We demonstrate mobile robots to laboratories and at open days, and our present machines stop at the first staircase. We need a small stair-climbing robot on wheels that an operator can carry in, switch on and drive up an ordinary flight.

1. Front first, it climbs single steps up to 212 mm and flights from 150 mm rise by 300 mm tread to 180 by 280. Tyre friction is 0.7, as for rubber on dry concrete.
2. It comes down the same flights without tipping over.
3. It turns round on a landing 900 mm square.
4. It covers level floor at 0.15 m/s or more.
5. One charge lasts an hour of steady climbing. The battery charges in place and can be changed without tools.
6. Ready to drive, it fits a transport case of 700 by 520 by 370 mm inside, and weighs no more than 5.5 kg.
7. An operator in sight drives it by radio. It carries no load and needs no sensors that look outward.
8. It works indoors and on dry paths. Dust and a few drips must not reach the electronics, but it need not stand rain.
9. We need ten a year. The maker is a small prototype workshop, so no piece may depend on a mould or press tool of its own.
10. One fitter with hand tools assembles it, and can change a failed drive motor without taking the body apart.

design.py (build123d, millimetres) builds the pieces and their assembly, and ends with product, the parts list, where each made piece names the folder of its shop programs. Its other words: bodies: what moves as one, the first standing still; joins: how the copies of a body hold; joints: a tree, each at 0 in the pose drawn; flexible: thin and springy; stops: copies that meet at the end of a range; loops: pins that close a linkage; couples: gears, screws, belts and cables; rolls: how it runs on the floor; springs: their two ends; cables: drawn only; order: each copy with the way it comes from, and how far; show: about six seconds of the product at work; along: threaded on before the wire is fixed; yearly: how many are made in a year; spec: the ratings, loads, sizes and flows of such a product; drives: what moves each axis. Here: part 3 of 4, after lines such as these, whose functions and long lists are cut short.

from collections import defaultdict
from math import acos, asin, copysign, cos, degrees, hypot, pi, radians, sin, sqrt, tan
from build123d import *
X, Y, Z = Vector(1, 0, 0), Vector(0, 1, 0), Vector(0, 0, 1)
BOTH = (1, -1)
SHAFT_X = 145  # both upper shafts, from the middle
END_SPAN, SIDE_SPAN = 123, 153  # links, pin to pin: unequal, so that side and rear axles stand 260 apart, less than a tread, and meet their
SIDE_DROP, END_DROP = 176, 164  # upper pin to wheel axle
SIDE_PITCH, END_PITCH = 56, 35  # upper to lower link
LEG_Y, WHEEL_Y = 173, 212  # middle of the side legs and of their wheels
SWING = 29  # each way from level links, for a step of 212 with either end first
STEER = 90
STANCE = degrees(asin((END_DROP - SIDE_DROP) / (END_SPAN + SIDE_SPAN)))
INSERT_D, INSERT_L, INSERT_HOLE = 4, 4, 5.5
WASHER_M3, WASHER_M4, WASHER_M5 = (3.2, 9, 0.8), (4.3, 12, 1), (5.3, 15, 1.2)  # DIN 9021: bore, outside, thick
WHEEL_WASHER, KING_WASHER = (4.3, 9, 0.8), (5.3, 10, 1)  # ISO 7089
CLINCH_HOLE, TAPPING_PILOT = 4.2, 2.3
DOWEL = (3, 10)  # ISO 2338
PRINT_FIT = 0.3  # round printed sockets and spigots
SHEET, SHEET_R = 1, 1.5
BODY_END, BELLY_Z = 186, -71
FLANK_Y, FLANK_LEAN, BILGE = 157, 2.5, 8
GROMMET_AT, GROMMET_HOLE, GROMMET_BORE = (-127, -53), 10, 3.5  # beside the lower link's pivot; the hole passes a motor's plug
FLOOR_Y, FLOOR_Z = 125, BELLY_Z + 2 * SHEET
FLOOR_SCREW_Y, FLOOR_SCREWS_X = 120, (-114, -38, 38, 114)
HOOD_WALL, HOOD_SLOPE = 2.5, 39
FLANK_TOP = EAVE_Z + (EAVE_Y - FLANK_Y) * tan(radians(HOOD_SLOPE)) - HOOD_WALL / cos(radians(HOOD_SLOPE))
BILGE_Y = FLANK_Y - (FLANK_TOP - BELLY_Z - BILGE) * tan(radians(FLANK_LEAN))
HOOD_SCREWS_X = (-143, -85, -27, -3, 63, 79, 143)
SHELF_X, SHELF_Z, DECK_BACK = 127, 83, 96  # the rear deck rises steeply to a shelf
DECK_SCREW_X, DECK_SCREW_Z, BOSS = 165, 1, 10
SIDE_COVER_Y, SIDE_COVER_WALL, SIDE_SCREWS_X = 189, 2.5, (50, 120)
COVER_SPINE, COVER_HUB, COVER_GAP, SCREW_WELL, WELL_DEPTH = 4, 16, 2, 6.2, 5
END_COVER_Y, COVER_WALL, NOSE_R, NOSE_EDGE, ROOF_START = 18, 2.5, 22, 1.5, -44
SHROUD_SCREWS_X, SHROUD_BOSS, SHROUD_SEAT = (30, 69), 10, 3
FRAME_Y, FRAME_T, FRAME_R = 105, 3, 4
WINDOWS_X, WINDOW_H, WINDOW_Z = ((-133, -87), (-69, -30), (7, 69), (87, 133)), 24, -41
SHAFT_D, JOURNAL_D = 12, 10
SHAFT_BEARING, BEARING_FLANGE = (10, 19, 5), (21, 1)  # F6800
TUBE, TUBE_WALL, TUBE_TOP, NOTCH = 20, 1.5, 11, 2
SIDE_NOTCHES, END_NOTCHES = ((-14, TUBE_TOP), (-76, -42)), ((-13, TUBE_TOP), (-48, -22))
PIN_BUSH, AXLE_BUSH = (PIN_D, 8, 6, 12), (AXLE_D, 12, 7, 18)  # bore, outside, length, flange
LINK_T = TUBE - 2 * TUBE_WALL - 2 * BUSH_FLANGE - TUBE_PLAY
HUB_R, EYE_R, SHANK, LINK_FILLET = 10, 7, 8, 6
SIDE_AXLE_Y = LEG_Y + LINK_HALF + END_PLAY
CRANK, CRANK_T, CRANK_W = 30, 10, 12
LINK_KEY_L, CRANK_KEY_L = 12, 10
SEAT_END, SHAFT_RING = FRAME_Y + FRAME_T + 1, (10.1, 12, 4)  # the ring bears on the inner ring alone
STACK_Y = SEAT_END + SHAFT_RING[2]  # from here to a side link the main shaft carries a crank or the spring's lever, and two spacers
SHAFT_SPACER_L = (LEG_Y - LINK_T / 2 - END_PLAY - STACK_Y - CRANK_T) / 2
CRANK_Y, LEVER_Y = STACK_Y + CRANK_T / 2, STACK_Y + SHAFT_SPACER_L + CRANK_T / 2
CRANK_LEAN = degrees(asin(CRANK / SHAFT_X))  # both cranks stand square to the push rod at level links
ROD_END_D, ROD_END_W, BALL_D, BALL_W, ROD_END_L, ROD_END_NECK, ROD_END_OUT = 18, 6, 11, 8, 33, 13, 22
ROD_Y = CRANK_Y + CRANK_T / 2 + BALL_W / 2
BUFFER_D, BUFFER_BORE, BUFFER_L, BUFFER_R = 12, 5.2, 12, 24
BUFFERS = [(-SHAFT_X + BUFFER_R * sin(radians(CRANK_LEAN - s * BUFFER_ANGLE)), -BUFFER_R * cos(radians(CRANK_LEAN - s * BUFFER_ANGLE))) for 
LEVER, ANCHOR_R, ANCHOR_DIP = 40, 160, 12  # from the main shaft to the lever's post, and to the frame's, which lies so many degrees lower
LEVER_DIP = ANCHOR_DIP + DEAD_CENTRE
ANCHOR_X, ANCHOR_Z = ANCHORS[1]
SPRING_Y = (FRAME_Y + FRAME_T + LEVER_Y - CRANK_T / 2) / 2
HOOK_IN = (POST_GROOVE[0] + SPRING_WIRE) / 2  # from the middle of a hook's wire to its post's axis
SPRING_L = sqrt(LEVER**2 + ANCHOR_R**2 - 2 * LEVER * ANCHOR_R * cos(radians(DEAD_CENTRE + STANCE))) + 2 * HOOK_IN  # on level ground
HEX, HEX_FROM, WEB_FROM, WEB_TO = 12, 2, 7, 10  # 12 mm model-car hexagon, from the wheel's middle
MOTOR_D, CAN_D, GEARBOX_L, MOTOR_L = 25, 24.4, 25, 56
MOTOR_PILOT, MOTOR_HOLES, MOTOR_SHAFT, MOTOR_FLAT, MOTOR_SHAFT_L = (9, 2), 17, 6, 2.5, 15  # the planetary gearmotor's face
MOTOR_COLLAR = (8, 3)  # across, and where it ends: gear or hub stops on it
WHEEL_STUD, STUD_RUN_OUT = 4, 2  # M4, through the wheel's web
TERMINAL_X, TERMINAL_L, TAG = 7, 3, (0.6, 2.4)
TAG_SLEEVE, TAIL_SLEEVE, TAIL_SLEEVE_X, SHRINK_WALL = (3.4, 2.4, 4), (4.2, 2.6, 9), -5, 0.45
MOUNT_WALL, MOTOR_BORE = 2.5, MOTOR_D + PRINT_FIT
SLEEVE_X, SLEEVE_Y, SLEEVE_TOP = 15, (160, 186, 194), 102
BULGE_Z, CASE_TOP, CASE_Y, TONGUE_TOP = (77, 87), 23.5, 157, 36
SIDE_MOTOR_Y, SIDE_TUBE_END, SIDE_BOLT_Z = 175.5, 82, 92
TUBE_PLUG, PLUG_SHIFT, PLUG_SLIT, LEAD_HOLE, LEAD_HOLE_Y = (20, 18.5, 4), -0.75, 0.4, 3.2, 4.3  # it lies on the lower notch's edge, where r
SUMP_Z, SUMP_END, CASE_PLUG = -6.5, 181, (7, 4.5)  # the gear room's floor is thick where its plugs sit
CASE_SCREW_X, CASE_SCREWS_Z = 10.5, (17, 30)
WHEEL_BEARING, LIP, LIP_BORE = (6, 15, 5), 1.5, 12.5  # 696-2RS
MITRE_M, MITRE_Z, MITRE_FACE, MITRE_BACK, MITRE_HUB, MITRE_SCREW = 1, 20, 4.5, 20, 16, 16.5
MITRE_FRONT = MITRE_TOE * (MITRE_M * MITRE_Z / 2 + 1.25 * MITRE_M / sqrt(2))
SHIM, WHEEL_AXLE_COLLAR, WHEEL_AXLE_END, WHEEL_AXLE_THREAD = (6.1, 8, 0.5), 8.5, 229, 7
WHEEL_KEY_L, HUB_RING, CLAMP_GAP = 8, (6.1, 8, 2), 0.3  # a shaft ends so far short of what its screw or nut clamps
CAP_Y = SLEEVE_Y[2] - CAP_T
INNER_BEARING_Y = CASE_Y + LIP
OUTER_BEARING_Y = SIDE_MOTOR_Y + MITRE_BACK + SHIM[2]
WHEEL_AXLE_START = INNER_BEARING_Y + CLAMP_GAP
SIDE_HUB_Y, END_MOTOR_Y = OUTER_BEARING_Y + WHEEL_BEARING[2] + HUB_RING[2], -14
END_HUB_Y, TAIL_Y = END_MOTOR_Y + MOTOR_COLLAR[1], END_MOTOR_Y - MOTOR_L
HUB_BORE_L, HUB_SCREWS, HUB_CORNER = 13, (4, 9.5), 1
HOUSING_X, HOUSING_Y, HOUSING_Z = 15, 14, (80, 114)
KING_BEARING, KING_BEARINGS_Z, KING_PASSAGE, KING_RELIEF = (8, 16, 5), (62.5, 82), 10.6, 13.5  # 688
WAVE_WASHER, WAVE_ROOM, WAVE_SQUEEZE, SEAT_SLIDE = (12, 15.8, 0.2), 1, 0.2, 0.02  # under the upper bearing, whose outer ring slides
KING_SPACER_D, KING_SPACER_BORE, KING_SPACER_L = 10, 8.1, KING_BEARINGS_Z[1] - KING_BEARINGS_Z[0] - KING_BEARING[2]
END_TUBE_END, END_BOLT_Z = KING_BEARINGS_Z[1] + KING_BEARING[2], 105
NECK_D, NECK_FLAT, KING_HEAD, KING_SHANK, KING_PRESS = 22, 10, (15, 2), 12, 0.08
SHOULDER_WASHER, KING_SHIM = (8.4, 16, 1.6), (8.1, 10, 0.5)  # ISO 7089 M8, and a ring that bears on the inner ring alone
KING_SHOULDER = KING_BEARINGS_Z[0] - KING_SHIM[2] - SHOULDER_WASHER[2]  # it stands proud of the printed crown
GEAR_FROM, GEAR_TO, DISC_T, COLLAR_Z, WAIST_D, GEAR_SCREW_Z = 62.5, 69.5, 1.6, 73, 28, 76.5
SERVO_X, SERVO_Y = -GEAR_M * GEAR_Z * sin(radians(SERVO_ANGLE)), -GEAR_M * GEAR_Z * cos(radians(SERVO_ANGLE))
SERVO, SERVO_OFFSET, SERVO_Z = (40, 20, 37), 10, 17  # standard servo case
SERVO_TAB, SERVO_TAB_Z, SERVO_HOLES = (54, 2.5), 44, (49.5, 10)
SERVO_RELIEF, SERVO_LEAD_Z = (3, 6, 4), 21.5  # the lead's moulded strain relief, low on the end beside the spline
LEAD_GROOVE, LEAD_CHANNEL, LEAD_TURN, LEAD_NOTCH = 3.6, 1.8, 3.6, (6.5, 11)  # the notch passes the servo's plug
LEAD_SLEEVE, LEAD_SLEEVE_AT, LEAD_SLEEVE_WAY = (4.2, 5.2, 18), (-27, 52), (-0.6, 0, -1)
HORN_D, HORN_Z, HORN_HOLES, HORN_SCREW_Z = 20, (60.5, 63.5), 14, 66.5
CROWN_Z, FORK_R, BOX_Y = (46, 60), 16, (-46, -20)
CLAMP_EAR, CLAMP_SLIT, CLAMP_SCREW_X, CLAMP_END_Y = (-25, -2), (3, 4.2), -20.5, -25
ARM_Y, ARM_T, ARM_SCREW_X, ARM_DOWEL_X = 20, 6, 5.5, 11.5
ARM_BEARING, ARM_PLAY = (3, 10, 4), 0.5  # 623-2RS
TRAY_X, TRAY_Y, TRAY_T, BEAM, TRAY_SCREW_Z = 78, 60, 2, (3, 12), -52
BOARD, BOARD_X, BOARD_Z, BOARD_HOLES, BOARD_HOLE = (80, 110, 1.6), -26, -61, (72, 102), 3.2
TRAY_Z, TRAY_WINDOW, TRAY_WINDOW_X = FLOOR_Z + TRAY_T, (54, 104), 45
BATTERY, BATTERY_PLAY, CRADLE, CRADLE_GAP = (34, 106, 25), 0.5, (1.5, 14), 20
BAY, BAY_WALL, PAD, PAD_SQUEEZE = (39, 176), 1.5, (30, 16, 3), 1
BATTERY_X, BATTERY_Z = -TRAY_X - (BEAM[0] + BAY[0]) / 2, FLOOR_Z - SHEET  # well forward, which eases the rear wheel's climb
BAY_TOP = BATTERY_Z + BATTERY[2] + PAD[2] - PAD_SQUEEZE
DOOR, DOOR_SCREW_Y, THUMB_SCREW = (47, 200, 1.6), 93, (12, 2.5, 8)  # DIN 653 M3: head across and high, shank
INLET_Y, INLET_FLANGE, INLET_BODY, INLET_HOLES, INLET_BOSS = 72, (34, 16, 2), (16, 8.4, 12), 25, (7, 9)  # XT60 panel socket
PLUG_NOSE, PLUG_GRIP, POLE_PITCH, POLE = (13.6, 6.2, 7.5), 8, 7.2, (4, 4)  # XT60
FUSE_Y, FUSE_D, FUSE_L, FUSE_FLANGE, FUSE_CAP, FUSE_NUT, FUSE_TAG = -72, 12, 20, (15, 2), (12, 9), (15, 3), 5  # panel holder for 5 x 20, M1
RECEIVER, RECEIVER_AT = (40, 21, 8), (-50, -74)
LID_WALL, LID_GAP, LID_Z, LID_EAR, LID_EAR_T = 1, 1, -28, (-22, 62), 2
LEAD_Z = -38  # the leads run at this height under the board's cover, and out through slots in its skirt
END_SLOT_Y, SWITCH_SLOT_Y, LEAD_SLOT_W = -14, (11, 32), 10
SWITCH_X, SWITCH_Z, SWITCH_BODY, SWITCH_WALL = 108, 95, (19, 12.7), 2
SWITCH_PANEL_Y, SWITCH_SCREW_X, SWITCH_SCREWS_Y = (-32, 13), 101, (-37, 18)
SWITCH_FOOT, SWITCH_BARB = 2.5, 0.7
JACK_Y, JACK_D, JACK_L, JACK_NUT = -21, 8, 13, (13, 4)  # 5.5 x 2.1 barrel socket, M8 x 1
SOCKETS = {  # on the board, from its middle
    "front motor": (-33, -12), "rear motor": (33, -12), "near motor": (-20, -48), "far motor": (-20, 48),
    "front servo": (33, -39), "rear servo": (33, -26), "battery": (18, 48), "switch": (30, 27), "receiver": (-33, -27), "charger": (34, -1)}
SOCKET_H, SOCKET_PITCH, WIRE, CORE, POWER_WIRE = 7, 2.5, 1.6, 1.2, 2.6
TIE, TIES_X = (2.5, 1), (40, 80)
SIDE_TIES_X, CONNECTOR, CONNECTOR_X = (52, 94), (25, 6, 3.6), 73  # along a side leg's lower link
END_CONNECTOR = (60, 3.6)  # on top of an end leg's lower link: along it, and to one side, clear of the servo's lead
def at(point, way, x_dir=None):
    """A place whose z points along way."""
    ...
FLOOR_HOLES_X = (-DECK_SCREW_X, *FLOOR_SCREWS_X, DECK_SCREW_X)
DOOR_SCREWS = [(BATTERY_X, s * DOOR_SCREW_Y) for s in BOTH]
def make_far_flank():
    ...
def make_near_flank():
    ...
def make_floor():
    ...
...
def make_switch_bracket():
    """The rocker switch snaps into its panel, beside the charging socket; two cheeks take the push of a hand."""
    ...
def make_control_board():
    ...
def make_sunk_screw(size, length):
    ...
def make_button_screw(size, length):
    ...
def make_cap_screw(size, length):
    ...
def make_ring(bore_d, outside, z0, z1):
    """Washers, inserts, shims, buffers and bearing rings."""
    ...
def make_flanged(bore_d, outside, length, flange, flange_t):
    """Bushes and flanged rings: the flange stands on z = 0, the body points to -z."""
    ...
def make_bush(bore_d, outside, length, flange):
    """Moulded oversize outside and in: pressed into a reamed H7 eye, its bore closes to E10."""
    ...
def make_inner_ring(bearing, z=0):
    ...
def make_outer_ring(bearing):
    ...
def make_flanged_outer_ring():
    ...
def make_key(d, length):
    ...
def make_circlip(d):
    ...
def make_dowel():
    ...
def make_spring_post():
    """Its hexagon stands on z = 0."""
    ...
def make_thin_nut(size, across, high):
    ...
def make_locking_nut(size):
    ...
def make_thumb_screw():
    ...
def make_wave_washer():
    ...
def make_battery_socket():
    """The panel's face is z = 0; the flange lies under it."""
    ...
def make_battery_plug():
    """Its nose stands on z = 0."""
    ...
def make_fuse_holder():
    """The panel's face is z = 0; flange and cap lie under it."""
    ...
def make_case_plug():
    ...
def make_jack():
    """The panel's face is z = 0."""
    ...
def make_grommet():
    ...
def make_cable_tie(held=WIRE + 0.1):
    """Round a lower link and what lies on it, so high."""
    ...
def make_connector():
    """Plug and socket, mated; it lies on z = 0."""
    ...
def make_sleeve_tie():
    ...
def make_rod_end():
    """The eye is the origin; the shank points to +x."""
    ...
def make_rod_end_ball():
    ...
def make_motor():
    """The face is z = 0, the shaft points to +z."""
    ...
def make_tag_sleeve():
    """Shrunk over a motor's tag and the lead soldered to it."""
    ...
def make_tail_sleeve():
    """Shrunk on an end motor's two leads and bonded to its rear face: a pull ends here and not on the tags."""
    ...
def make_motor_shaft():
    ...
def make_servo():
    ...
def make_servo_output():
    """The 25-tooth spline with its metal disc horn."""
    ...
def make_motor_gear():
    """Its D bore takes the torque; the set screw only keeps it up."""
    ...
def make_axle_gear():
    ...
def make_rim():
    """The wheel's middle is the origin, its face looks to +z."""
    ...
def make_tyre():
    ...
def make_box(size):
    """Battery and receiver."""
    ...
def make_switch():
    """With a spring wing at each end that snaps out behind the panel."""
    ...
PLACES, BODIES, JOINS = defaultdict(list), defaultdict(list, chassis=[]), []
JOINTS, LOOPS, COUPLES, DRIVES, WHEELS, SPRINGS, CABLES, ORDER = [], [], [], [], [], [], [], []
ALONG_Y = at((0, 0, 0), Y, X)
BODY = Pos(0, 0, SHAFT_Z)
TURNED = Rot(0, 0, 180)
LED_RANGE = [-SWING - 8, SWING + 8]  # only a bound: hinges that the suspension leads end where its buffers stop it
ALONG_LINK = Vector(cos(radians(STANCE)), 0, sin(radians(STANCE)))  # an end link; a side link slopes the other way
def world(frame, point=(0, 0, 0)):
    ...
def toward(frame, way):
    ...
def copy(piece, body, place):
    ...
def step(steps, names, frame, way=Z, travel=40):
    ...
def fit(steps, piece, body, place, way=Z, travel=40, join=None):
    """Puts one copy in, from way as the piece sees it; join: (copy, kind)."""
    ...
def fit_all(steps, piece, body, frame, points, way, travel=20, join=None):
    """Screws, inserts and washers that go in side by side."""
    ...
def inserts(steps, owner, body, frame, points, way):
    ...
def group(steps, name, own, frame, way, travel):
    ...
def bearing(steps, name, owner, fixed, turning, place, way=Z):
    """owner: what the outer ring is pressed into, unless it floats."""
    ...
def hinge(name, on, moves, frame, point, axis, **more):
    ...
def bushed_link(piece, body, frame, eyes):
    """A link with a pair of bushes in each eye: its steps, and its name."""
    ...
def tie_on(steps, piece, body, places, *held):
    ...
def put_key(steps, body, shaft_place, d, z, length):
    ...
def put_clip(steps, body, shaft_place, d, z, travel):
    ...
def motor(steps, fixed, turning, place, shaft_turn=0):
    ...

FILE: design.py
def wheel(steps, name, on, place, parts):
    rim, tyre = copy("Rim", name, place), copy("Tyre", name, place)
    step(steps, [rim, tyre], place, Z, 45)
    fit(steps, "Wheel washer", name, place * Pos(0, 0, WEB_TO), travel=20)
    fit(steps, "Wheel locking nut", name, place * Pos(0, 0, WEB_TO + WHEEL_WASHER[2]), travel=20)
    JOINTS.append({"name": name, "type": "hinge", "on": on, "moves": name, "at": world(place), "axis": [0, -1, 0]})
    DRIVES.append({"joint": name, "by": parts, "rated": 0.8, "peak": 1.5, "speed": 250})  # unloaded at 11.1 V; rated at 0.6 A; the peak is the bridge's 1.06 A
    WHEELS.append([name, tyre])


def parallelogram(name, rocker, shaft_frame, leg_frame, y, pitch):
    axis = toward(shaft_frame, Y)
    hinge(name + " leg", rocker, name + " leg", leg_frame, (0, y, 0), Y, range=LED_RANGE)
    hinge(name + " lower link", "chassis", name + " lower link", shaft_frame, (0, y, -pitch), Y, range=LED_RANGE)
    LOOPS.append({"between": [name + " lower link", name + " leg"], "at": world(leg_frame, (0, y, -pitch)), "axis": axis})


ENDS = {"front": BODY * TURNED, "rear": BODY}  # x points outward
SIDES = {"near": -1, "far": 1}
ROCKERS = {"front": "see-saw", "rear": "rear rocker"}
MAIN, REAR = BODY * Pos(-SHAFT_X, 0, 0), BODY * Pos(SHAFT_X, 0, 0)
SEE_SAW, REAR_ROCKER = MAIN * Rot(0, STANCE, 0), REAR * Rot(0, -STANCE, 0)
SHAFTS = {"front": SEE_SAW * Rot(0, 180, 0) * ALONG_Y, "rear": REAR_ROCKER * ALONG_Y}
SIDE_LEG = MAIN * Pos(SIDE_SPAN * ALONG_LINK.X, 0, -SIDE_SPAN * ALONG_LINK.Z)


def end_frames(end):
    """Upper shaft, upper link, lower link, leg and wheel of one end."""
    shaft_frame = ENDS[end] * Pos(SHAFT_X, 0, 0)
    leg = shaft_frame * Pos(ALONG_LINK * END_SPAN)
    return shaft_frame, shaft_frame * Rot(0, -STANCE, 0), shaft_frame * Pos(0, 0, -END_PITCH) * Rot(0, -STANCE, 0), leg, leg * Pos(0, 0, -END_DROP)


def side_frame(side):
    """At the height of a side wheel's axle, y outward."""
    return SIDE_LEG * Pos(0, 0, -SIDE_DROP) * (TURNED if SIDES[side] < 0 else Location())


def frame_side(frame, rockers):
    steps = []
    plate = fit(steps, "Frame plate", "chassis", frame)
    return steps, plate, [bearing(steps, "Shaft bearing", plate, "chassis", body, frame * at((s * SHAFT_X, FRAME_Y, 0), -Y)) for s, body in zip((-1, 1), rockers)]


def build_chassis():
    near, _, near_rings = frame_side(BODY * TURNED, ("rear rocker", "see-saw"))
    far, _, far_rings = frame_side(BODY, ("see-saw", "rear rocker"))
    outside, washer = FRAME_Y + FRAME_T, WASHER_M5[2]
    for piece, y, way in (("Washer M5", outside, Y), ("Buffer", outside + washer, Y), ("Cap screw M5x25", outside + washer + BUFFER_L, Y), ("Washer M5", FRAME_Y, -Y), ("Locking nut", FRAME_Y - washer, -Y)):
        fit_all(far, piece, "chassis", BODY, [(x, y, z) for x, z in BUFFERS], way, 30)
    fit(near, "Thread lock spring post", "chassis", BODY * at((ANCHOR_X, -outside, ANCHOR_Z), -Y), travel=15)
    fit(near, "Locking nut", "chassis", BODY * at((ANCHOR_X, -FRAME_Y, ANCHOR_Z), Y), travel=15)
    group(ORDER, "near frame", near, BODY, Z, 10)
    for k, (end, piece) in enumerate((("front", "Main shaft"), ("rear", "Rear shaft"))):
        shaft_frame, upper, lower, leg, _ = end_frames(end)
        steps, body, place = [], ROCKERS[end], SHAFTS[end]
        name = fit(steps, piece, body, place)
        put_key(steps, body, place, *END_LINK_KEY)
        put_clip(steps, body, place, *END_LINK_CLIPS[1], 190)
        group(steps, end + " upper link", bushed_link("End link", body, upper, [(END_SPAN, "Pin bush")])[0], place, Z, 200)
        put_clip(steps, body, place, *END_LINK_CLIPS[0], 190)
        JOINS.extend([name, ring, "press"] for ring in (near_rings[1 - k], far_rings[k]))
        group(ORDER, end + " shaft", steps, BODY, Y, 90)
        own, link = bushed_link("End lower link", end + " lower link", lower, [(0, "Axle bush"), (END_SPAN, "Pin bush")])
        tie_on(own, "Cable tie", end + " lower link", [lower * Pos(x, 0, 0) for x in TIES_X], link)  # put on here, but pulled tight only once the leads are laid
        steps, place = [], shaft_frame * Pos(0, 0, -END_PITCH) * ALONG_Y
        fit(steps, "End axle", "chassis", place)
        put_clip(steps, "chassis", place, *LOWER_LINK_CLIPS[1], 110)
        group(steps, end + " bushed lower link", own, place, Z, 120)
        put_clip(steps, "chassis", place, *LOWER_LINK_CLIPS[0], 110)
        group(ORDER, end + " axle", steps, BODY, Y, 10)
        parallelogram(end, ROCKERS[end], shaft_frame, leg, 0, END_PITCH)
    group(ORDER, "far frame", far, BODY, Y, 90)
    for s in BOTH:
        fit_all(ORDER, "Washer M5", "chassis", BODY, [(a * SHAFT_X, s * (FRAME_Y + FRAME_T), -END_PITCH) for a in BOTH], Y * s)
        fit_all(ORDER, "Thread lock screw M5x10", "chassis", BODY, [(a * SHAFT_X, s * (FRAME_Y + FRAME_T + WASHER_M5[2]), -END_PITCH) for a in BOTH], Y * s)
    fit(ORDER, "Side axle", "chassis", MAIN * Pos(0, 0, -SIDE_PITCH) * ALONG_Y, travel=310)
    for s in BOTH:
        fit(ORDER, "Spacer", "chassis", MAIN * at((0, s * (FRAME_Y + FRAME_T), -SIDE_PITCH), Y * s), travel=75)


def shaft_spacer(y, way):
    fit(ORDER, "Shaft spacer", "see-saw", MAIN * at(way * y, way), travel=80)


def build_spring():
    """Hooked on with the end links at dead centre, where it is slackest."""
    fit(ORDER, "Shaft ring", "see-saw", MAIN * at(-Y * SEAT_END, -Y), travel=85)
    shaft_spacer(STACK_Y, -Y)
    put_key(ORDER, "see-saw", SHAFTS["front"], *LEVER_KEY)
    steps, place = [], SEE_SAW * Pos(0, -LEVER_Y, 0) * Rot(0, LEVER_DIP, 0) * Rot(90, 0, 0)
    fit(steps, "Spring lever", "see-saw", place)
    fit(steps, "Thread lock spring post", "see-saw", place * at((LEVER, 0, -CRANK_T / 2), -Z), travel=15)
    group(ORDER, "spring lever", steps, BODY, -Y, 80)
    shaft_spacer(LEVER_Y + CRANK_T / 2, -Y)
    anchor, tip = (BODY * Pos(ANCHOR_X, -SPRING_Y, ANCHOR_Z)).position, (place * Pos(LEVER, 0, SPRING_Y - LEVER_Y)).position
    along = (tip - anchor).normalized()
    place = at(anchor - along * HOOK_IN, along, along.cross(Y))
    spring = copy("Suspension spring", "chassis", place)
    step(ORDER, [spring], BODY, Z, 40)
    SPRINGS.append({"copy": spring, "from": ["chassis", world(place)], "to": ["see-saw", world(place, Z * SPRING_L)]})


def build_coupling():
    eyes = []
    for end, frame in (("front", SEE_SAW * Rot(0, 180, 0)), ("rear", REAR_ROCKER)):
        body, place = ROCKERS[end], frame * Pos(0, CRANK_Y, 0) * Rot(0, -CRANK_LEAN - 90, 0) * Rot(90, 0, 0)
        fit(ORDER, "Shaft ring", body, frame * at(Y * SEAT_END, Y), travel=85)
        put_key(ORDER, body, SHAFTS[end], *CRANK_KEY)
        fit(ORDER, "Crank", body, place, -Z, 80)
        eyes.append((place * Pos(CRANK, 0, CRANK_Y - ROD_Y)).position)
    put_clip(ORDER, "rear rocker", SHAFTS["rear"], *CRANK_CLIP, 10)
    for k in range(2):
        shaft_spacer(STACK_Y + CRANK_T + k * SHAFT_SPACER_L, Y)
    steps, along = [], (eyes[1] - eyes[0]).normalized()
    fit(steps, "Push rod", "push rod", at((eyes[0] + eyes[1]) / 2, along))
    for eye, inward, body in zip(eyes, (along, -along), ("see-saw", "rear rocker")):
        own, place = [], at(eye, Y, inward)
        step(own, [copy("Rod end", "push rod", place), copy("Rod end ball", body, place)], place)
        fit(own, "Jam nut", "push rod", place * at((ROD_END_OUT - 2.5, 0, 0), X), travel=16)
        group(steps, body + " rod end", own, place, -X, 14)
    group(ORDER, "push rod", steps, BODY, Y, 20)
    for eye, body in zip(eyes, ("see-saw", "rear rocker")):
        fit(ORDER, "Thread lock cap screw M5x16", body, at(eye + Y * BALL_W / 2, Y), travel=20)
    hinge("suspension", "chassis", "see-saw", MAIN, (0, 0, 0), Y, range=[-SWING - STANCE, SWING - STANCE], holds_by="load", lifted=True)
    hinge("rear rocker", "chassis", "rear rocker", REAR, (0, 0, 0), -Y, range=LED_RANGE)
    hinge("push rod", "see-saw", "push rod", Location(), eyes[0], Y, range=LED_RANGE)
    LOOPS.append({"between": ["push rod", "rear rocker"], "at": world(Location(), eyes[1]), "axis": [0, 1, 0]})

def build_body():
    steps = []
    tray = fit(steps, "Tray", "chassis", BODY)
    tray_screws = lambda y: [(a * TRAY_X, y, TRAY_SCREW_Z) for a in BOTH]
    for s in BOTH:
        inserts(steps, tray, "chassis", BODY, tray_screws(s * FRAME_Y), Y * s)
    inserts(steps, tray, "chassis", BODY, [(x, y, BOARD_Z) for x, y in BOARD_POSTS + LID_POSTS], Z)
    inserts(steps, tray, "chassis", BODY, [(x, y, FLOOR_Z) for x, y in DOOR_SCREWS], -Z)
    roof = BODY * Pos(BATTERY_X, 0, BAY_TOP)
    fit(steps, "Battery pad", "chassis", roof * Pos(0, 0, -PAD[2]), -Z, 30, (tray, "glue"))
    fit(steps, "Battery socket", "chassis", roof * Pos(0, INLET_Y, 0), -Z, 50)
    fit_all(steps, "Tapping screw short", "chassis", BODY, [(x, y, BAY_TOP - INLET_FLANGE[2]) for x, y in INLET_SCREWS], -Z, 40)
    fit(steps, "Fuse holder", "chassis", roof * Pos(0, FUSE_Y, 0), -Z, 55)
    fit(steps, "Fuse holder nut", "chassis", roof * Pos(0, FUSE_Y, BAY_WALL), travel=30)
    fit(steps, "Control board", "chassis", BODY * Pos(BOARD_X, 0, BOARD_Z))
    fit_all(steps, "Thread lock screw M3x6", "chassis", BODY, [(x, y, BOARD_Z + BOARD[2]) for x, y in BOARD_POSTS], Z)
    fit(steps, "Receiver", "chassis", BODY * Pos(*RECEIVER_AT, TRAY_Z), join=(tray, "glue"))  # by double-sided tape
    group(ORDER, "tray", steps, BODY, Z, 110)
    for s in BOTH:
        fit_all(ORDER, "Thread lock screw M3x8", "chassis", BODY, tray_screws(s * (FRAME_Y + FRAME_T)), Y * s)
    for end, frame in ENDS.items():
        steps = []
        deck = fit(steps, end.title() + " deck", "chassis", frame)
        inserts(steps, deck, "chassis", frame, [(DECK_SCREW_X, s * FLOOR_SCREW_Y, FLOOR_Z) for s in BOTH], -Z)
        for s in BOTH:
            inserts(steps, deck, "chassis", frame, [(DECK_SCREW_X, s * FRAME_Y, DECK_SCREW_Z)], Y * s)
        if end == "rear":
            own = []
            bracket = fit(own, "Switch bracket", "chassis", frame)
            fit(own, "Charging socket", "chassis", frame * at((SWITCH_X, JACK_Y, SWITCH_Z), X), travel=20)
            fit(own, "Socket nut", "chassis", frame * at((SWITCH_X - SWITCH_WALL, JACK_Y, SWITCH_Z), -X, Z), travel=20)
            group(steps, "switch bracket", own, frame, Z, 20)
            fit_all(steps, "Tapping screw short", "chassis", frame, [(SWITCH_SCREW_X, y, SHELF_Z + SWITCH_FOOT) for y in SWITCH_SCREWS_Y], Z)
            fit(steps, "Main switch", "chassis", frame * at((SWITCH_X, 0, SWITCH_Z), X, Y), travel=20, join=(bracket, "snap"))
        group(ORDER, end + " deck", steps, frame, X, 170)
        for s in BOTH:
            fit_all(ORDER, "Thread lock screw M3x8", "chassis", frame, [(DECK_SCREW_X, s * (FRAME_Y + FRAME_T), DECK_SCREW_Z)], Y * s, 60)
    fit(ORDER, "Floor", "chassis", BODY * Pos(0, 0, FLOOR_Z - SHEET), -Z)
    for side, s in SIDES.items():
        steps = []
        flank = fit(steps, side.title() + " flank", "chassis", BODY)
        outward = hood_screw(0, s)[1]
        fit_all(steps, "Clinch nut", "chassis", BODY, [hood_screw(x, s)[0] - outward * (HOOD_WALL + SHEET) for x in HOOD_SCREWS_X], -outward, 5, (flank, "press"))
        lean = radians(FLANK_LEAN)
        wall_y = FLANK_Y - (FLANK_TOP - GROMMET_AT[1]) * tan(lean) - SHEET / 2
        fit(steps, "Grommet", "chassis", BODY * at((GROMMET_AT[0], s * wall_y, GROMMET_AT[1]), (0, s * cos(lean), -sin(lean))), travel=8)
        group(ORDER, side + " flank", steps, BODY, Y * s, 80)
        fit_all(ORDER, "Thread lock screw M3x6", "chassis", BODY, [(x, s * FLOOR_SCREW_Y, BELLY_Z) for x in FLOOR_HOLES_X], -Z)


def tube_bolt(steps, body, frame, half_x, y, z):
    fit_all(steps, "Thread lock sunk screw M3x30", body, frame, [(half_x, y, z)], X, 35)


def build_side_leg(side):
    s, frame, steps = SIDES[side], side_frame(side), []
    leg, turning, pinion = side + " leg", side + " wheel", side + " motor shaft"
    case = fit(steps, "Gear case", leg, frame)
    inserts(steps, case, leg, frame, [(a * CASE_SCREW_X, CAP_Y, CASE_SCREWS_Z[0]) for a in BOTH], Y)
    bearing(steps, "Wheel bearing", case, leg, turning, frame * at((0, INNER_BEARING_Y, 0), Y))
    steps[-1]["travel"] = 40
    parts = motor(steps, leg, pinion, frame * at((0, SIDE_MOTOR_Y, CASE_TOP), -Z, X), -90)
    fit_all(steps, "Thread lock sunk screw M3x6", leg, frame, [(a * MOTOR_HOLES / 2, SIDE_MOTOR_Y, CASE_TOP - MOUNT_WALL) for a in BOTH], -Z, 45)
    fit_all(steps, "Case plug", leg, frame, [(a * MOTOR_HOLES / 2, SIDE_MOTOR_Y, SUMP_Z) for a in BOTH], -Z, 12, (case, "press"))
    upright, way_in = frame * at((0, SIDE_MOTOR_Y, 0), Z, Y), [toward(frame, -Z * (MOTOR_SHAFT_L - MOTOR_COLLAR[1] + 0.1)), toward(frame, Y * 35)]
    steps.append({"put": [copy("Shim", pinion, upright * Pos(0, 0, MITRE_BACK))], "path": [toward(frame, -Z * MITRE_BACK), way_in[1]]})
    motor_gear = copy("Motor gear", pinion, upright)
    steps.append({"put": [motor_gear], "path": way_in})
    fit(steps, "Thread lock set screw M3x5", pinion, upright * at((MOTOR_FLAT + 5, 0, MITRE_SCREW), X), travel=20)
    axle_steps, spun = [], frame * at((0, 0, 0), Y, Z) * Rot(0, 0, 180 / MITRE_Z)
    axle = spun * Pos(0, 0, WHEEL_AXLE_START)
    fit(axle_steps, "Wheel axle", turning, axle)
    fit(axle_steps, "Shim", turning, spun * Pos(0, 0, SIDE_MOTOR_Y + MITRE_FRONT - SHIM[2]), travel=50)
    put_key(axle_steps, turning, axle, *WHEEL_AXLE_KEYS[0])
    axle_gear = fit(axle_steps, "Axle gear", turning, spun * Pos(0, 0, SIDE_MOTOR_Y), travel=50)
    fit(axle_steps, "Shim", turning, spun * Pos(0, 0, OUTER_BEARING_Y - SHIM[2]))
    group(steps, side + " wheel axle", axle_steps, frame, Y, 45)
    fit_all(steps, "Washer M3", turning, spun, [(0, 0, INNER_BEARING_Y)], -Z)
    fit_all(steps, "Thread lock screw M3x6", turning, spun, [(0, 0, INNER_BEARING_Y - WASHER_M3[2])], -Z)
    sleeve_steps = []
    sleeve = fit(sleeve_steps, "Sleeve", leg, frame)
    inserts(sleeve_steps, sleeve, leg, frame, [(a * CASE_SCREW_X, CAP_Y, CASE_SCREWS_Z[1]) for a in BOTH], Y)
    inserts(sleeve_steps, sleeve, leg, frame, [(a * CASE_SCREW_X, SLEEVE_Y[0], CASE_SCREWS_Z[1]) for a in BOTH], -Y)
    inserts(sleeve_steps, sleeve, leg, frame, [(-SLEEVE_X, LEG_Y, SIDE_BOLT_Z)], -X)
    group(steps, side + " sleeve", sleeve_steps, frame, Z, 65)
    fit_all(steps, "Thread lock sunk screw M3x8", leg, frame, [(a * CASE_SCREW_X, CASE_Y, CASE_SCREWS_Z[1]) for a in BOTH], -Y)
    cap_steps = []
    cap = fit(cap_steps, "Bearing cap", leg, frame)
    bearing(cap_steps, "Wheel bearing", cap, leg, turning, frame * at((0, OUTER_BEARING_Y, 0), Y), -Z)
    cap_steps[-1]["travel"] = 16
    group(steps, side + " cap", cap_steps, frame, Y, 45)
    fit_all(steps, "Thread lock sunk screw M3x8", leg, frame, [(a * CASE_SCREW_X, SLEEVE_Y[2], z) for a in BOTH for z in CASE_SCREWS_Z], Y)
    fit(steps, "Hub ring", turning, spun * Pos(0, 0, SIDE_HUB_Y - HUB_RING[2]))
    put_key(steps, turning, axle, *WHEEL_AXLE_KEYS[1])
    fit(steps, "Side hub", turning, spun * Pos(0, 0, SIDE_HUB_Y))
    wheel(steps, turning, leg, spun * Pos(0, 0, WHEEL_Y), parts)
    hinge(pinion, leg, pinion, frame, (0, SIDE_MOTOR_Y, CASE_TOP), Z)
    COUPLES.append({"follows": pinion, "drive": turning, "ratio": s, "between": [motor_gear, axle_gear]})
    # the tube and both links
    pins = SIDE_LEG * Pos(0, s * LEG_Y, 0)
    fit(steps, "Side tube", leg, pins, travel=30, join=(sleeve, "glue"))
    tube_bolt(steps, leg, frame, SLEEVE_X, LEG_Y, SIDE_BOLT_Z)
    plug = copy("Tube plug", leg, pins * Pos(0, 0, SIDE_NOTCHES[1][0] + TUBE_PLUG[2] / 2) * Rot(90 - 90 * s, 0, 0) * Pos(0, 0, -TUBE_PLUG[2] / 2))
    steps.append({"put": [plug], "path": [toward(pins, Z * TUBE_PLUG[2]), toward(pins, -X * 30)]})
    upper, lower = SEE_SAW * Pos(0, s * LEG_Y, 0), MAIN * Pos(0, s * LEG_Y, -SIDE_PITCH) * Rot(0, STANCE, 0)
    own, _ = bushed_link("Side link", "see-saw", upper, [(SIDE_SPAN, "Pin bush")])
    group(steps, side + " upper link", own, BODY, -X, 25)
    own, link = bushed_link("Lower link", side + " lower link", lower, [(0, "Axle bush"), (SIDE_SPAN, "Pin bush")])
    group(steps, side + " lower link", own, BODY, -X, 25)
    fit_all(steps, "Leg pin", leg, pins, [(0, 0, z) for z in (0, -SIDE_PITCH)], Y * s, 25)
    for a in BOTH:
        fit_all(steps, "Washer M4", leg, pins, [(0, a * TUBE / 2, z) for z in (0, -SIDE_PITCH)], Y * a, 10)
        fit_all(steps, "Thread lock screw M4x8", leg, pins, [(0, a * (TUBE / 2 + WASHER_M4[2]), z) for z in (0, -SIDE_PITCH)], Y * a, 12)
    put_key(ORDER, "see-saw", SHAFTS["front"], *SIDE_LINK_KEYS[BOTH.index(s)])
    group(ORDER, leg, steps, BODY, Y * s, 40)
    put_clip(ORDER, "see-saw", SHAFTS["front"], *SIDE_LINK_CLIPS[BOTH.index(s)], 15)
    fit_all(ORDER, "Washer M5", "chassis", MAIN, [(0, s * SIDE_AXLE_Y, -SIDE_PITCH)], Y * s)
    fit_all(ORDER, "Thread lock screw M5x10", "chassis", MAIN, [(0, s * (SIDE_AXLE_Y + WASHER_M5[2]), -SIDE_PITCH)], Y * s)
    under = lower * Rot(180, 0, 0)
    connector = fit(ORDER, "Motor connector", side + " lower link", under * Pos(CONNECTOR_X, 0, SHANK / 2), travel=15)
    tie_on(ORDER, "Connector tie", side + " lower link", [under * Pos(CONNECTOR_X, 0, 0)], link, connector)
    tie_on(ORDER, "Cable tie", side + " lower link", [under * Pos(x, 0, 0) for x in SIDE_TIES_X], link)
    face = SIDE_COVER_Y + SIDE_COVER_WALL
    fit(ORDER, side.title() + " side cover", "see-saw", SEE_SAW, Y * s, 20)
    fit_all(ORDER, "Thread lock cap screw M5x10", "see-saw", SEE_SAW, [(0, s * face, 0)], Y * s)
    fit_all(ORDER, "Thread lock cap screw M3x12", "see-saw", SEE_SAW, [(x, s * (face - WELL_DEPTH), 0) for x in SIDE_SCREWS_X], Y * s)
    parallelogram(side, "see-saw", MAIN, SIDE_LEG, s * LEG_Y, SIDE_PITCH)


def build_end_leg(end):
    _, upper, lower, pins, frame = end_frames(end)
    leg, fork, turning, pinion, steps = end + " leg", end + " fork", end + " wheel", end + " servo gear", []
    bracket = fit(steps, "Steering bracket", fork, frame)
    inserts(steps, bracket, fork, frame, [(a * ARM_SCREW_X, ARM_Y, ARM_SCREW_Z) for a in BOTH], Y)
    fit_all(steps, "Dowel", fork, frame, [(a * ARM_DOWEL_X, ARM_Y - DOWEL[1] / 2, ARM_SCREW_Z) for a in BOTH], Y, 12, (bracket, "press"))
    lead_sleeve = fit(steps, "Lead sleeve", fork, frame * LEAD_SLEEVE_PLACE, -X, 10)
    tie_on(steps, "Sleeve tie", fork, [frame * LEAD_SLEEVE_PLACE], bracket, lead_sleeve)  # threaded before the servo goes in, pulled tight once the leads are laid
    fit(steps, "Kingpin", fork, frame * Pos(0, 0, CROWN_Z[0]), -Z, 55, (bracket, "press"))  # it carries no torque; the crown is captive between its head and the washer on its shoulder
    fit(steps, "Shoulder washer", fork, frame * Pos(0, 0, KING_SHOULDER), travel=30)
    fit(steps, "Kingpin shim", fork, frame * Pos(0, 0, KING_SHOULDER + SHOULDER_WASHER[2]), travel=30)
    servo_place = frame * Pos(SERVO_X, SERVO_Y, 0)
    servo = [copy("Servo", fork, servo_place), copy("Servo output", pinion, servo_place)]
    step(steps, servo, frame, Z, 50)
    fit_all(steps, "Tapping screw short", fork, frame, [(x, y, SERVO_TAB_Z + SERVO_TAB[1]) for x, y in SERVO_SCREWS], Z, 25)
    spun = frame * at((0, 0, 0), Y, -Z)
    parts = motor(steps, fork, turning, spun * Pos(0, 0, END_MOTOR_Y))
    fit_all(steps, "Thread lock sunk screw M3x6", fork, frame, [(0, END_MOTOR_Y + MOUNT_WALL, a * MOTOR_HOLES / 2) for a in BOTH], Y)
    fit(steps, "Tail sleeve", fork, frame * at((TAIL_SLEEVE_X, TAIL_Y - TAIL_SLEEVE[1] / 2, 0), -X, Z), travel=12, join=(parts[0], "glue"))
    fit_all(steps, "Tapping screw long", fork, frame, [(CLAMP_SCREW_X, SERVO_Y, CLAMP_EAR[1])], -Z)
    hub = spun * Pos(0, 0, END_HUB_Y)
    fit(steps, "End hub", turning, hub)
    fit_all(steps, "Thread lock set screw M4x4", turning, hub, [(MOTOR_FLAT + 4, 0, z) for z in HUB_SCREWS], X, 10)
    wheel(steps, turning, fork, spun, parts)
    own = []
    arm = fit(own, "Support arm", fork, frame)
    bearing(own, "Arm bearing", arm, fork, turning, spun * Pos(0, 0, ARM_Y), -Z)
    group(steps, end + " arm", own, frame, Y, 15)
    fit_all(steps, "Thread lock sunk screw M3x10", fork, frame, [(a * ARM_SCREW_X, ARM_Y + ARM_T, ARM_SCREW_Z) for a in BOTH], Y)
    own = []
    housing = fit(own, "Kingpin housing", leg, frame)
    inserts(own, housing, leg, frame, [(-HOUSING_X, 0, END_BOLT_Z), (-NECK_FLAT, 0, GEAR_SCREW_Z)], -X)
    low, high = KING_BEARINGS_Z
    bearing(own, "Kingpin bearing", housing, leg, fork, frame * Pos(0, 0, low), -Z)
    fit(own, "Kingpin spacer", fork, frame * Pos(0, 0, high - KING_SPACER_L), travel=50)
    fit(own, "Wave washer", leg, frame * Pos(0, 0, high - WAVE_ROOM - WAVE_SQUEEZE), travel=40)
    bearing(own, "Kingpin bearing", None, leg, fork, frame * Pos(0, 0, high))
    own[-1]["travel"] = 35
    fixed_gear = fit(own, "Fixed gear", leg, frame, -Z, 20)
    fit_all(own, "Thread lock screw M3x8", leg, frame, [(-HOUSING_X, 0, GEAR_SCREW_Z)], -X)
    group(steps, end + " kingpin housing", own, frame, Z, 40)
    fit(steps, "Kingpin washer", fork, frame * Pos(0, 0, END_TUBE_END), travel=30)
    fit(steps, "Thread lock screw M5x10", fork, frame * Pos(0, 0, END_TUBE_END + KING_WASHER[2]), travel=40)
    servo_gear = fit(steps, "Servo gear", pinion, servo_place, travel=55)
    fit_all(steps, "Thread lock screw M3x6", pinion, servo_place, [(a * HORN_HOLES / 2, 0, HORN_SCREW_Z) for a in BOTH], Z)
    fit(steps, "End tube", leg, pins, travel=30, join=(housing, "glue"))
    tube_bolt(steps, leg, frame, HOUSING_X, 0, END_BOLT_Z)
    group(ORDER, leg, steps, frame, X, 80)
    fit_all(ORDER, "Leg pin", leg, pins, [(0, 0, z) for z in (0, -END_PITCH)], Y, 25)
    connector = fit(ORDER, "Motor connector", end + " lower link", lower * Pos(*END_CONNECTOR, SHANK / 2), travel=15)
    tie_on(ORDER, "Connector tie", end + " lower link", [lower * Pos(END_CONNECTOR[0], 0, 0)], f"End lower link-{list(ENDS).index(end) + 1}", connector)
    fit(ORDER, "Shroud", ROCKERS[end], upper, travel=90)  # comes off again, with the body closed, to reach the connector
    fit_all(ORDER, "Thread lock screw M3x8", ROCKERS[end], upper, [(x, 0, SHANK / 2 + SHROUD_SEAT) for x in SHROUD_SCREWS_X], Z, 25)
    fit(ORDER, "End cover", leg, pins, X, 130)
    for a in BOTH:
        fit_all(ORDER, "Thread lock sunk screw M4x16", leg, pins, [(0, a * END_COVER_Y, z) for z in (0, -END_PITCH)], Y * a)
    hinge(end + " steering", leg, fork, frame, (0, 0, HOUSING_Z[0]), Z, range=[-STEER, STEER])
    hinge(pinion, fork, pinion, servo_place, (0, 0, HORN_Z[0]), Z)
    COUPLES.append({"follows": pinion, "drive": end + " steering", "ratio": 1, "between": [servo_gear, fixed_gear]})
    DRIVES.append({"joint": end + " steering", "by": servo, "rated": 0.4, "peak": 1.2, "speed": 250})


def close_body():
    """All leads are plugged into the board before its cover goes on; the battery goes in last, from below."""
    fit(ORDER, "Board cover", "chassis", BODY, travel=120)
    fit_all(ORDER, "Thread lock screw M3x6", "chassis", BODY, [(x, y, BOARD_Z + LID_EAR_T) for x, y in LID_POSTS], Z, 45)
    fit(ORDER, "Rear hood", "chassis", BODY, travel=90)
    fit(ORDER, "Front hood", "chassis", BODY, travel=90)
    for s in BOTH:
        fit_all(ORDER, "Thread lock sunk screw M3x6", "chassis", BODY, [hood_screw(x, s)[0] for x in HOOD_SCREWS_X], hood_screw(0, s)[1])
    hatch = BODY * Pos(BATTERY_X, 0, BATTERY_Z)
    plug = copy("Battery plug", "chassis", BODY * Pos(BATTERY_X, INLET_Y, BAY_TOP - INLET_FLANGE[2]))
    step(ORDER, [copy("Battery", "chassis", hatch), plug], BODY, -Z, 40)
    JOINS.append([plug, "Battery socket-1", "press"])
    fit(ORDER, "Battery door", "chassis", hatch, -Z, 25)
    fit_all(ORDER, "Self-locking thumb screw", "chassis", BODY, [(x, y, BATTERY_Z - DOOR[2]) for x, y in DOOR_SCREWS], -Z)


build_chassis()
build_coupling()
build_spring()
build_body()
for name in SIDES:
    build_side_leg(name)
for name in ENDS:
    build_end_leg(name)
close_body()


# ---- Cables: points (body, frame, point, way) along each run
THREE_CORES = ((-1, "brown"), (0, "red"), (1, "orange"))  # minus, plus, signal


def cable(d, colour, *run):
    CABLES.append({"d": d, "finish": colour + " rubber", "through": [[body, world(frame, point), toward(frame, Vector(way).normalized())] for body, frame, point, way in run]})


def socket(name, pin=Vector()):
    return Vector(BOARD_X, 0, BOARD_Z + BOARD[2] + SOCKET_H) + Vector(SOCKETS[name]) + pin


def on_body(*run):
    return [("chassis", BODY, point, way) for point, way in run]


def to_end_leg(end, plug, lane):
    """From a socket through the cover's slot, out between the hubs, along the lower link and down from under the leg's cover; lane: its place across the bundle."""
    _, _, lower, pins, _ = end_frames(end)
    link, outward, on_link, beside = end + " lower link", Vector(toward(ENDS[end], X)), (SHANK + WIRE + 0.1) / 2, lane - (LINK_T / 2 + END_COVER_Y - COVER_WALL) / 2
    slot = Vector(BOARD_X, END_SLOT_Y, LEAD_Z) + outward * (BOARD[0] / 2 + LID_GAP) + Vector(toward(ENDS[end], Y)) * lane
    under_cover = [((plug.X - 8, plug.Y + 5, LEAD_Z - lane), (-1, 0.6, 0))] if (slot - plug).length > BOARD[0] / 2 else []
    return [*on_body((plug, Z), *under_cover, (slot, outward), (slot + outward * 8, outward + Z * 0.1)), ("chassis", ENDS[end], (SHAFT_X - 22, lane, -19), X),
            ("chassis", ENDS[end], (SHAFT_X, lane, -END_PITCH / 2), X), *[(link, lower, (x, lane, on_link), X) for x in TIES_X],
            (link, lower, (END_SPAN - 28, beside + 1, on_link + 1), (1, -0.35, -0.2)), (link, lower, (END_SPAN - 20, beside, -5), -Z), (end + " leg", pins, (-25, beside, -58), (-0.15, 0, -1))]


def wire_end_leg(end):
    """A bow with slack for full lock leads to the sleeve, which is tied to the bracket; below it the leads stay 10 inside the tyre's outline."""
    fork, (_, _, lower, _, frame) = end + " fork", end_frames(end)
    sleeve, on_fork = frame * LEAD_SLEEVE_PLACE, lambda *run: [(fork, frame, point, way) for point, way in run]

    def bundled(x, y):
        bow = [(end + " leg", frame, (-27 + y, -28 + x, 87 + x), (0.1, -1, -0.25)), (fork, frame, (-12 + y, -66 + x, 84), (0.1, -0.3, -1))]
        return [*bow, *[(fork, sleeve, (x, y, s * LEAD_SLEEVE[2] / 2), Z) for s in (-1, 1)]]

    for s, lane in zip(BOTH, (2.8, 1.15)):
        plug, apart, on_tail = socket(end + " motor", Vector(toward(ENDS[end], Y)) * s * SOCKET_PITCH / 2), s * WIRE / 2, TAIL_Y - TAIL_SLEEVE[1] / 2
        run = to_end_leg(end, plug, lane)  # parts at the connector, between the lower link's two ties
        to_board, to_motor = [(end + " lower link", lower, (END_CONNECTOR[0] + a * CONNECTOR[0] / 2, END_CONNECTOR[1] + s * 0.85, (SHANK + WIRE) / 2 + 0.5), X) for a in (-1, 1)]
        cable(WIRE, "red", *run[:-4], to_board)
        cable(WIRE, "red", to_motor, *run[-4:], *bundled(s * 0.85, 0.75), *on_fork(
            ((-31, -54 + s, 28), (0.25, -0.5, -1)), ((-25, -66, 8 + apart), (0.5, -0.7, -1)), *[((TAIL_SLEEVE_X - x, on_tail, apart), X) for x in (TAIL_SLEEVE[2], 0)],
            ((-1.5, TAIL_Y - 5, apart), -Y), ((-0.8, TAIL_Y - 8.2, s * 3.9), (0.25, 0, s)), *[((0, TAIL_Y - y, s * TERMINAL_X), Y) for y in (TAG_SLEEVE[2], TERMINAL_L)]))
    notch, relief, under_case = SERVO_MID - SERVO[0] / 2 + CORE, SERVO_MID + SERVO[0] / 2 + SERVO_RELIEF[0], SERVO_Z - PRINT_FIT - LEAD_CHANNEL / 2
    for k, colour in THREE_CORES:
        beside, plug = k * (CORE + 0.05), socket(end + " servo", Y * k * SOCKET_PITCH)
        y = SERVO_Y + beside
        cable(CORE, colour, *to_end_leg(end, plug, beside - 1.55), *bundled(beside, -0.75), *on_fork(
            ((-32, -50 + beside, 30), (0.1, -0.1, -1)), ((notch, -51 - beside, 6), -Z), ((notch, -42, -4 - beside), Y), ((notch, y, under_case - 5), Z),
            ((notch + 5, y, under_case), X), ((relief - 8, y, under_case), X), ((relief, y, SERVO_LEAD_Z - 2 * LEAD_TURN), X),
            ((relief + LEAD_TURN, y, SERVO_LEAD_Z - LEAD_TURN), Z), ((relief, y, SERVO_LEAD_Z), -X)))


def wire_side_leg(side):
    """Through the frame's window, below the push rod or the spring, and out beside the lower link's pivot. The leads are tied under that link
    and move with it; there they part at a connector, and the motor's own pair goes on in a bow into the leg's tube."""
    s, leg, link, (hole_x, hole_z) = SIDES[side], side + " leg", side + " lower link", GROMMET_AT
    across, plug_z, under = Y * s, SIDE_NOTCHES[1][0], -(SHANK + WIRE + 0.1) / 2
    lower = MAIN * Pos(0, s * LEG_Y, -SIDE_PITCH) * Rot(0, STANCE, 0)
    for a in BOTH:
        plug, lane, tube_y = socket(side + " motor", X * a * SOCKET_PITCH / 2), s * a * 0.85, s * (LEG_Y + LEAD_HOLE_Y + a * WIRE / 2)
        inside = [(plug, Z), ((plug.X, s * (BOARD[1] / 2 + LID_GAP), LEAD_Z - 2), across), ((a - 54, s * FRAME_Y, WINDOW_Z - 7), across - Z * 0.2),
                  ((-98, s * (135 + a), hole_z - 2), -X), *[((hole_x - a * 0.85, s * (BILGE_Y + y), hole_z), across) for y in (-2, 2)]]
        on_link = lambda *run: [(link, lower, point, way) for point, way in run]
        cable(WIRE, "red", *on_body(*inside), *on_link(((33, lane - s * 11, -15), (1, s * 0.4, 0)), ((SIDE_TIES_X[0], lane, under), X), ((CONNECTOR_X - CONNECTOR[0] / 2, lane, under - 1), X)))
        cable(WIRE, "red", *on_link(((CONNECTOR_X + CONNECTOR[0] / 2, lane, under - 0.5), X), ((SIDE_TIES_X[1], lane, under), X), ((SIDE_SPAN - 38, lane + s * 10, -20), X)),
              (leg, SIDE_LEG, (-SLEEVE_X - 3, tube_y + s, plug_z + 3.5), (1, -s * 0.2, 0.7)), (leg, SIDE_LEG, (-5, tube_y, plug_z + 8.5), X), *[(leg, SIDE_LEG, (0, tube_y, plug_z + z), -Z) for z in (TUBE_PLUG[2], 0)],
              *[(leg, SIDE_LEG, (a * TERMINAL_X, s * SIDE_MOTOR_Y, CASE_TOP + MOTOR_L + z - SIDE_DROP), -Z) for z in (TAG_SLEEVE[2], TERMINAL_L)])


def wire_supply():
    rear_wall, far_wall = BOARD_X + BOARD[0] / 2 + LID_GAP, BOARD[1] / 2 + LID_GAP
    pole = lambda s, y, z: Vector(BATTERY_X + s * POLE_PITCH / 2, y, BAY_TOP + z)
    cups, tags = INLET_BODY[2] + POLE[1], FUSE_L + FUSE_TAG
    cable(POWER_WIRE, "red", *on_body((pole(-1, INLET_Y, cups), Z), (pole(-1, INLET_Y - 20, cups + 14), -Y), (pole(-1, FUSE_Y + 20, tags + 12), -Y), (pole(-1, FUSE_Y, tags), -Z)))
    to_board = {1: [(pole(1, FUSE_Y, tags), Z), (pole(3, FUSE_Y + 20, tags + 12), (0.2, 1, 0)), ((-78, 45, -16), (0.4, 1, -0.2))], -1: [(pole(1, INLET_Y, cups), Z), (pole(5, INLET_Y, cups + 10), X)]}
    for s, colour in zip(BOTH, ("red", "black")):
        cable(POWER_WIRE, colour, *on_body((pole(-s, BATTERY[1] / 2, -17), Y), (pole(-s, INLET_Y - 8, -20), Y), (pole(-s, INLET_Y, -INLET_FLANGE[2] - PLUG_GRIP), Z)))
        plug = socket("battery", X * s * 2.5)
        cable(POWER_WIRE, colour, *on_body(*to_board[s], ((-35, 78 + s * 2, -28 + s * 2), (1, 0.1, -0.2)), ((plug.X, far_wall + 2, LEAD_Z - 2), -Y), (plug, -Z)))
        plug, tab = socket("switch", X * s * 2), Vector(SWITCH_X - 17.1, -s * 3.5, SWITCH_Z)
        cable(POWER_WIRE, "red", *on_body((plug, Z), ((rear_wall, 26.5 - s * 1.5, LEAD_Z - 1), (1, 0, 0.3)), ((45 + s * 2, 14 - s * 3.5, 45), (0.4, -0.2, 1)), (tab, X)))
        plug, tag = socket("charger", X * s), Vector(SWITCH_X - JACK_L, JACK_Y + s * 2, SWITCH_Z)
        cable(WIRE, colour, *on_body((plug, Z), ((plug.X - 2, 7 - s, LEAD_Z - 2), (0.2, 1, 0.2)), ((rear_wall, 16 - s, LEAD_Z), (1, 0.2, 0.1)), ((42, -4 + s * 2, 40), (0.3, -0.3, 1)), (tag, X)))
    lead = Vector(RECEIVER_AT[0] - RECEIVER[0] / 4, RECEIVER_AT[1], TRAY_Z + RECEIVER[2])
    for k, colour in THREE_CORES:
        plug, pin = socket("receiver", -Y * k * SOCKET_PITCH), lead + Y * k * SOCKET_PITCH
        cable(CORE, colour, *on_body((plug, Z), ((plug.X, -far_wall, LEAD_Z - 2 - k * 1.5), -Y), (pin, -Z)))


for name in ENDS:
    wire_end_leg(name)
for name in SIDES:
    wire_side_leg(name)
wire_supply()


def copies(name, piece):
    return [place * piece for place in PLACES[name]]


if __name__ == "__main__":
    assembly = Compound(children=[
        *copies("Far flank", make_far_flank()),  # Far flank
        *copies("Near flank", make_near_flank()),  # Near flank
        *copies("Floor", make_floor()),  # Floor
        *copies("Front hood", make_front_hood()),  # Front hood
        *copies("Rear hood", make_rear_hood()),  # Rear hood
        *copies("Front deck", make_front_deck()),  # Front deck
        *copies("Rear deck", make_rear_deck()),  # Rear deck
        *copies("Far side cover", make_far_side_cover()),  # Far side cover
        *copies("Near side cover", make_near_side_cover()),  # Near side cover
        *copies("End cover", make_end_cover()),  # End cover
        *copies("Shroud", make_shroud()),  # Shroud
        *copies("Frame plate", make_frame_plate()),  # Frame plate
        *copies("Main shaft", make_main_shaft()),  # Main shaft
        *copies("Rear shaft", make_rear_shaft()),  # Rear shaft
        *copies("End axle", make_end_axle()),  # End axle
        *copies("Side axle", make_side_axle()),  # Side axle
        *copies("Push rod", make_push_rod()),  # Push rod
        *copies("Leg pin", make_leg_pin()),  # Leg pin
        *copies("Spacer", make_spacer()),  # Spacer
        *copies("Shaft spacer", make_shaft_spacer()),  # Shaft spacer
        *copies("Side link", make_side_link()),  # Side link
        *copies("End link", make_end_link()),  # End link
        *copies("Lower link", make_lower_link()),  # Lower link
        *copies("End lower link", make_end_lower_link()),  # End lower link
        *copies("Crank", make_crank()),  # Crank
        *copies("Spring lever", make_spring_lever()),  # Spring lever
        *copies("Suspension spring", make_suspension_spring()),  # Suspension spring
        *copies("Side tube", make_side_tube()),  # Side tube
        *copies("End tube", make_end_tube()),  # End tube
        *copies("Tube plug", make_tube_plug()),  # Tube plug
        *copies("Sleeve", make_sleeve()),  # Sleeve
        *copies("Gear case", make_gear_case()),  # Gear case
        *copies("Bearing cap", make_bearing_cap()),  # Bearing cap
        *copies("Wheel axle", make_wheel_axle()),  # Wheel axle
        *copies("Side hub", make_side_hub()),  # Side hub
        *copies("End hub", make_end_hub()),  # End hub
        *copies("Kingpin", make_kingpin()),  # Kingpin
        *copies("Kingpin spacer", make_kingpin_spacer()),  # Kingpin spacer
        *copies("Kingpin housing", make_kingpin_housing()),  # Kingpin housing
        *copies("Fixed gear", make_fixed_gear()),  # Fixed gear
        *copies("Servo gear", make_servo_gear()),  # Servo gear
        *copies("Steering bracket", make_steering_bracket()),  # Steering bracket
        *copies("Support arm", make_support_arm()),  # Support arm
        *copies("Tray", make_tray()),  # Tray
        *copies("Board cover", make_board_cover()),  # Board cover

        *copies("Battery door", make_battery_door()),  # Battery door
        *copies("Battery pad", make_battery_pad()),  # Battery pad
        *copies("Switch bracket", make_switch_bracket()),  # Switch bracket
        *copies("Control board", make_control_board()),  # Control board
        *copies("Rim", make_rim()),  # Rim
        *copies("Tyre", make_tyre()),  # Tyre
        *copies("Gearmotor", make_motor()),  # Gearmotor
        *copies("Gearmotor shaft", make_motor_shaft()),  # Gearmotor shaft
        *copies("Tag sleeve", make_tag_sleeve()),  # Tag sleeve
        *copies("Tail sleeve", make_tail_sleeve()),  # Tail sleeve
        *copies("Motor connector", make_connector()),  # Motor connector
        *copies("Servo", make_servo()),  # Servo
        *copies("Servo output", make_servo_output()),  # Servo output
        *copies("Motor gear", make_motor_gear()),  # Motor gear
        *copies("Axle gear", make_axle_gear()),  # Axle gear
        *copies("Battery", make_box(BATTERY)),  # Battery
        *copies("Battery plug", make_battery_plug()),  # Battery plug
        *copies("Battery socket", make_battery_socket()),  # Battery socket
        *copies("Fuse holder", make_fuse_holder()),  # Fuse holder
        *copies("Fuse holder nut", make_thin_nut(FUSE_D, *FUSE_NUT)),  # Fuse holder nut
        *copies("Receiver", make_box(RECEIVER)),  # Receiver
        *copies("Main switch", make_switch()),  # Main switch
        *copies("Charging socket", make_jack()),  # Charging socket
        *copies("Socket nut", make_thin_nut(JACK_D, *JACK_NUT)),  # Socket nut
        *copies("Shaft bearing outer ring", make_flanged_outer_ring()),  # Shaft bearing outer ring
        *copies("Shaft bearing inner ring", make_inner_ring(SHAFT_BEARING, BEARING_FLANGE[1] - SHAFT_BEARING[2])),  # Shaft bearing inner ring
        *copies("Wheel bearing outer ring", make_outer_ring(WHEEL_BEARING)),  # Wheel bearing outer ring
        *copies("Wheel bearing inner ring", make_inner_ring(WHEEL_BEARING)),  # Wheel bearing inner ring
        *copies("Kingpin bearing outer ring", make_outer_ring(KING_BEARING)),  # Kingpin bearing outer ring
        *copies("Kingpin bearing inner ring", make_inner_ring(KING_BEARING)),  # Kingpin bearing inner ring
        *copies("Arm bearing outer ring", make_outer_ring(ARM_BEARING)),  # Arm bearing outer ring
        *copies("Arm bearing inner ring", make_inner_ring(ARM_BEARING)),  # Arm bearing inner ring
        *copies("Pin bush", make_bush(*PIN_BUSH)),  # Pin bush
        *copies("Axle bush", make_bush(*AXLE_BUSH)),  # Axle bush
        *copies("Rod end", make_rod_end()),  # Rod end
        *copies("Rod end ball", make_rod_end_ball()),  # Rod end ball
        *copies("Jam nut", make_thin_nut(5, 8, 2.5)),  # Jam nut
        *copies("Locking nut", make_locking_nut(5)),  # Locking nut
        *copies("Wheel locking nut", make_locking_nut(WHEEL_STUD)),  # Wheel locking nut
        *copies("Thread lock spring post", make_spring_post()),  # Thread lock spring post
        *copies("Buffer", make_ring(BUFFER_BORE, BUFFER_D, 0, BUFFER_L)),  # Buffer
        *copies("Grommet", make_grommet()),  # Grommet
        *copies("Cable tie", make_cable_tie()),  # Cable tie
        *copies("Connector tie", make_cable_tie(CONNECTOR[2])),  # Connector tie
        *copies("Sleeve tie", make_sleeve_tie()),  # Sleeve tie
        *copies("Lead sleeve", make_ring(*LEAD_SLEEVE[:2], -LEAD_SLEEVE[2] / 2, LEAD_SLEEVE[2] / 2)),  # Lead sleeve
        *copies("Case plug", make_case_plug()),  # Case plug
        *copies("Key 2x2x8", make_key(WHEEL_BEARING[0], WHEEL_KEY_L)),  # Key 2x2x8
        *copies("Key 3x3x10", make_key(JOURNAL_D, CRANK_KEY_L)),  # Key 3x3x10
        *copies("Key 3x3x12", make_key(JOURNAL_D, LINK_KEY_L)),  # Key 3x3x12
        *copies("Key 4x4x12", make_key(SHAFT_D, LINK_KEY_L)),  # Key 4x4x12
        *copies("Circlip 10", make_circlip(JOURNAL_D)),  # Circlip 10
        *copies("Circlip 12", make_circlip(SHAFT_D)),  # Circlip 12
        *copies("Dowel", make_dowel()),  # Dowel
        *copies("Insert", make_ring(3, INSERT_D, -INSERT_L, 0)),  # Insert
        *copies("Clinch nut", make_flanged(3, CLINCH_HOLE, 2.4, 6.3, 1.5)),  # Clinch nut
        *copies("Shim", make_ring(*SHIM[:2], 0, SHIM[2])),  # Shim
        *copies("Hub ring", make_ring(*HUB_RING[:2], 0, HUB_RING[2])),  # Hub ring
        *copies("Shaft ring", make_ring(*SHAFT_RING[:2], 0, SHAFT_RING[2])),  # Shaft ring
        *copies("Wheel washer", make_ring(*WHEEL_WASHER[:2], 0, WHEEL_WASHER[2])),  # Wheel washer
        *copies("Washer M3", make_ring(*WASHER_M3[:2], 0, WASHER_M3[2])),  # Washer M3
        *copies("Washer M4", make_ring(*WASHER_M4[:2], 0, WASHER_M4[2])),  # Washer M4
        *copies("Washer M5", make_ring(*WASHER_M5[:2], 0, WASHER_M5[2])),  # Washer M5
        *copies("Kingpin washer", make_ring(*KING_WASHER[:2], 0, KING_WASHER[2])),  # Kingpin washer
        *copies("Shoulder washer", make_ring(*SHOULDER_WASHER[:2], 0, SHOULDER_WASHER[2])),  # Shoulder washer
        *copies("Kingpin shim", make_ring(*KING_SHIM[:2], 0, KING_SHIM[2])),  # Kingpin shim
        *copies("Wave washer", make_wave_washer()),  # Wave washer
        *copies("Self-locking thumb screw", make_thumb_screw()),  # Self-locking thumb screw
        *copies("Thread lock sunk screw M3x6", make_sunk_screw(3, 6)),  # Thread lock sunk screw M3x6
        *copies("Thread lock sunk screw M3x8", make_sunk_screw(3, 8)),  # Thread lock sunk screw M3x8
        *copies("Thread lock sunk screw M3x10", make_sunk_screw(3, 10)),  # Thread lock sunk screw M3x10
        *copies("Thread lock sunk screw M3x30", make_sunk_screw(3, 30)),  # Thread lock sunk screw M3x30
        *copies("Thread lock sunk screw M4x16", make_sunk_screw(4, 16)),  # Thread lock sunk screw M4x16
        *copies("Thread lock screw M3x6", make_button_screw(3, 6)),  # Thread lock screw M3x6
        *copies("Thread lock screw M3x8", make_button_screw(3, 8)),  # Thread lock screw M3x8
        *copies("Thread lock screw M4x8", make_button_screw(4, 8)),  # Thread lock screw M4x8
        *copies("Thread lock screw M5x10", make_button_screw(5, 10)),  # Thread lock screw M5x10
        *copies("Thread lock cap screw M3x12", make_cap_screw(3, 12)),  # Thread lock cap screw M3x12
        *copies("Thread lock cap screw M5x10", make_cap_screw(5, 10)),  # Thread lock cap screw M5x10
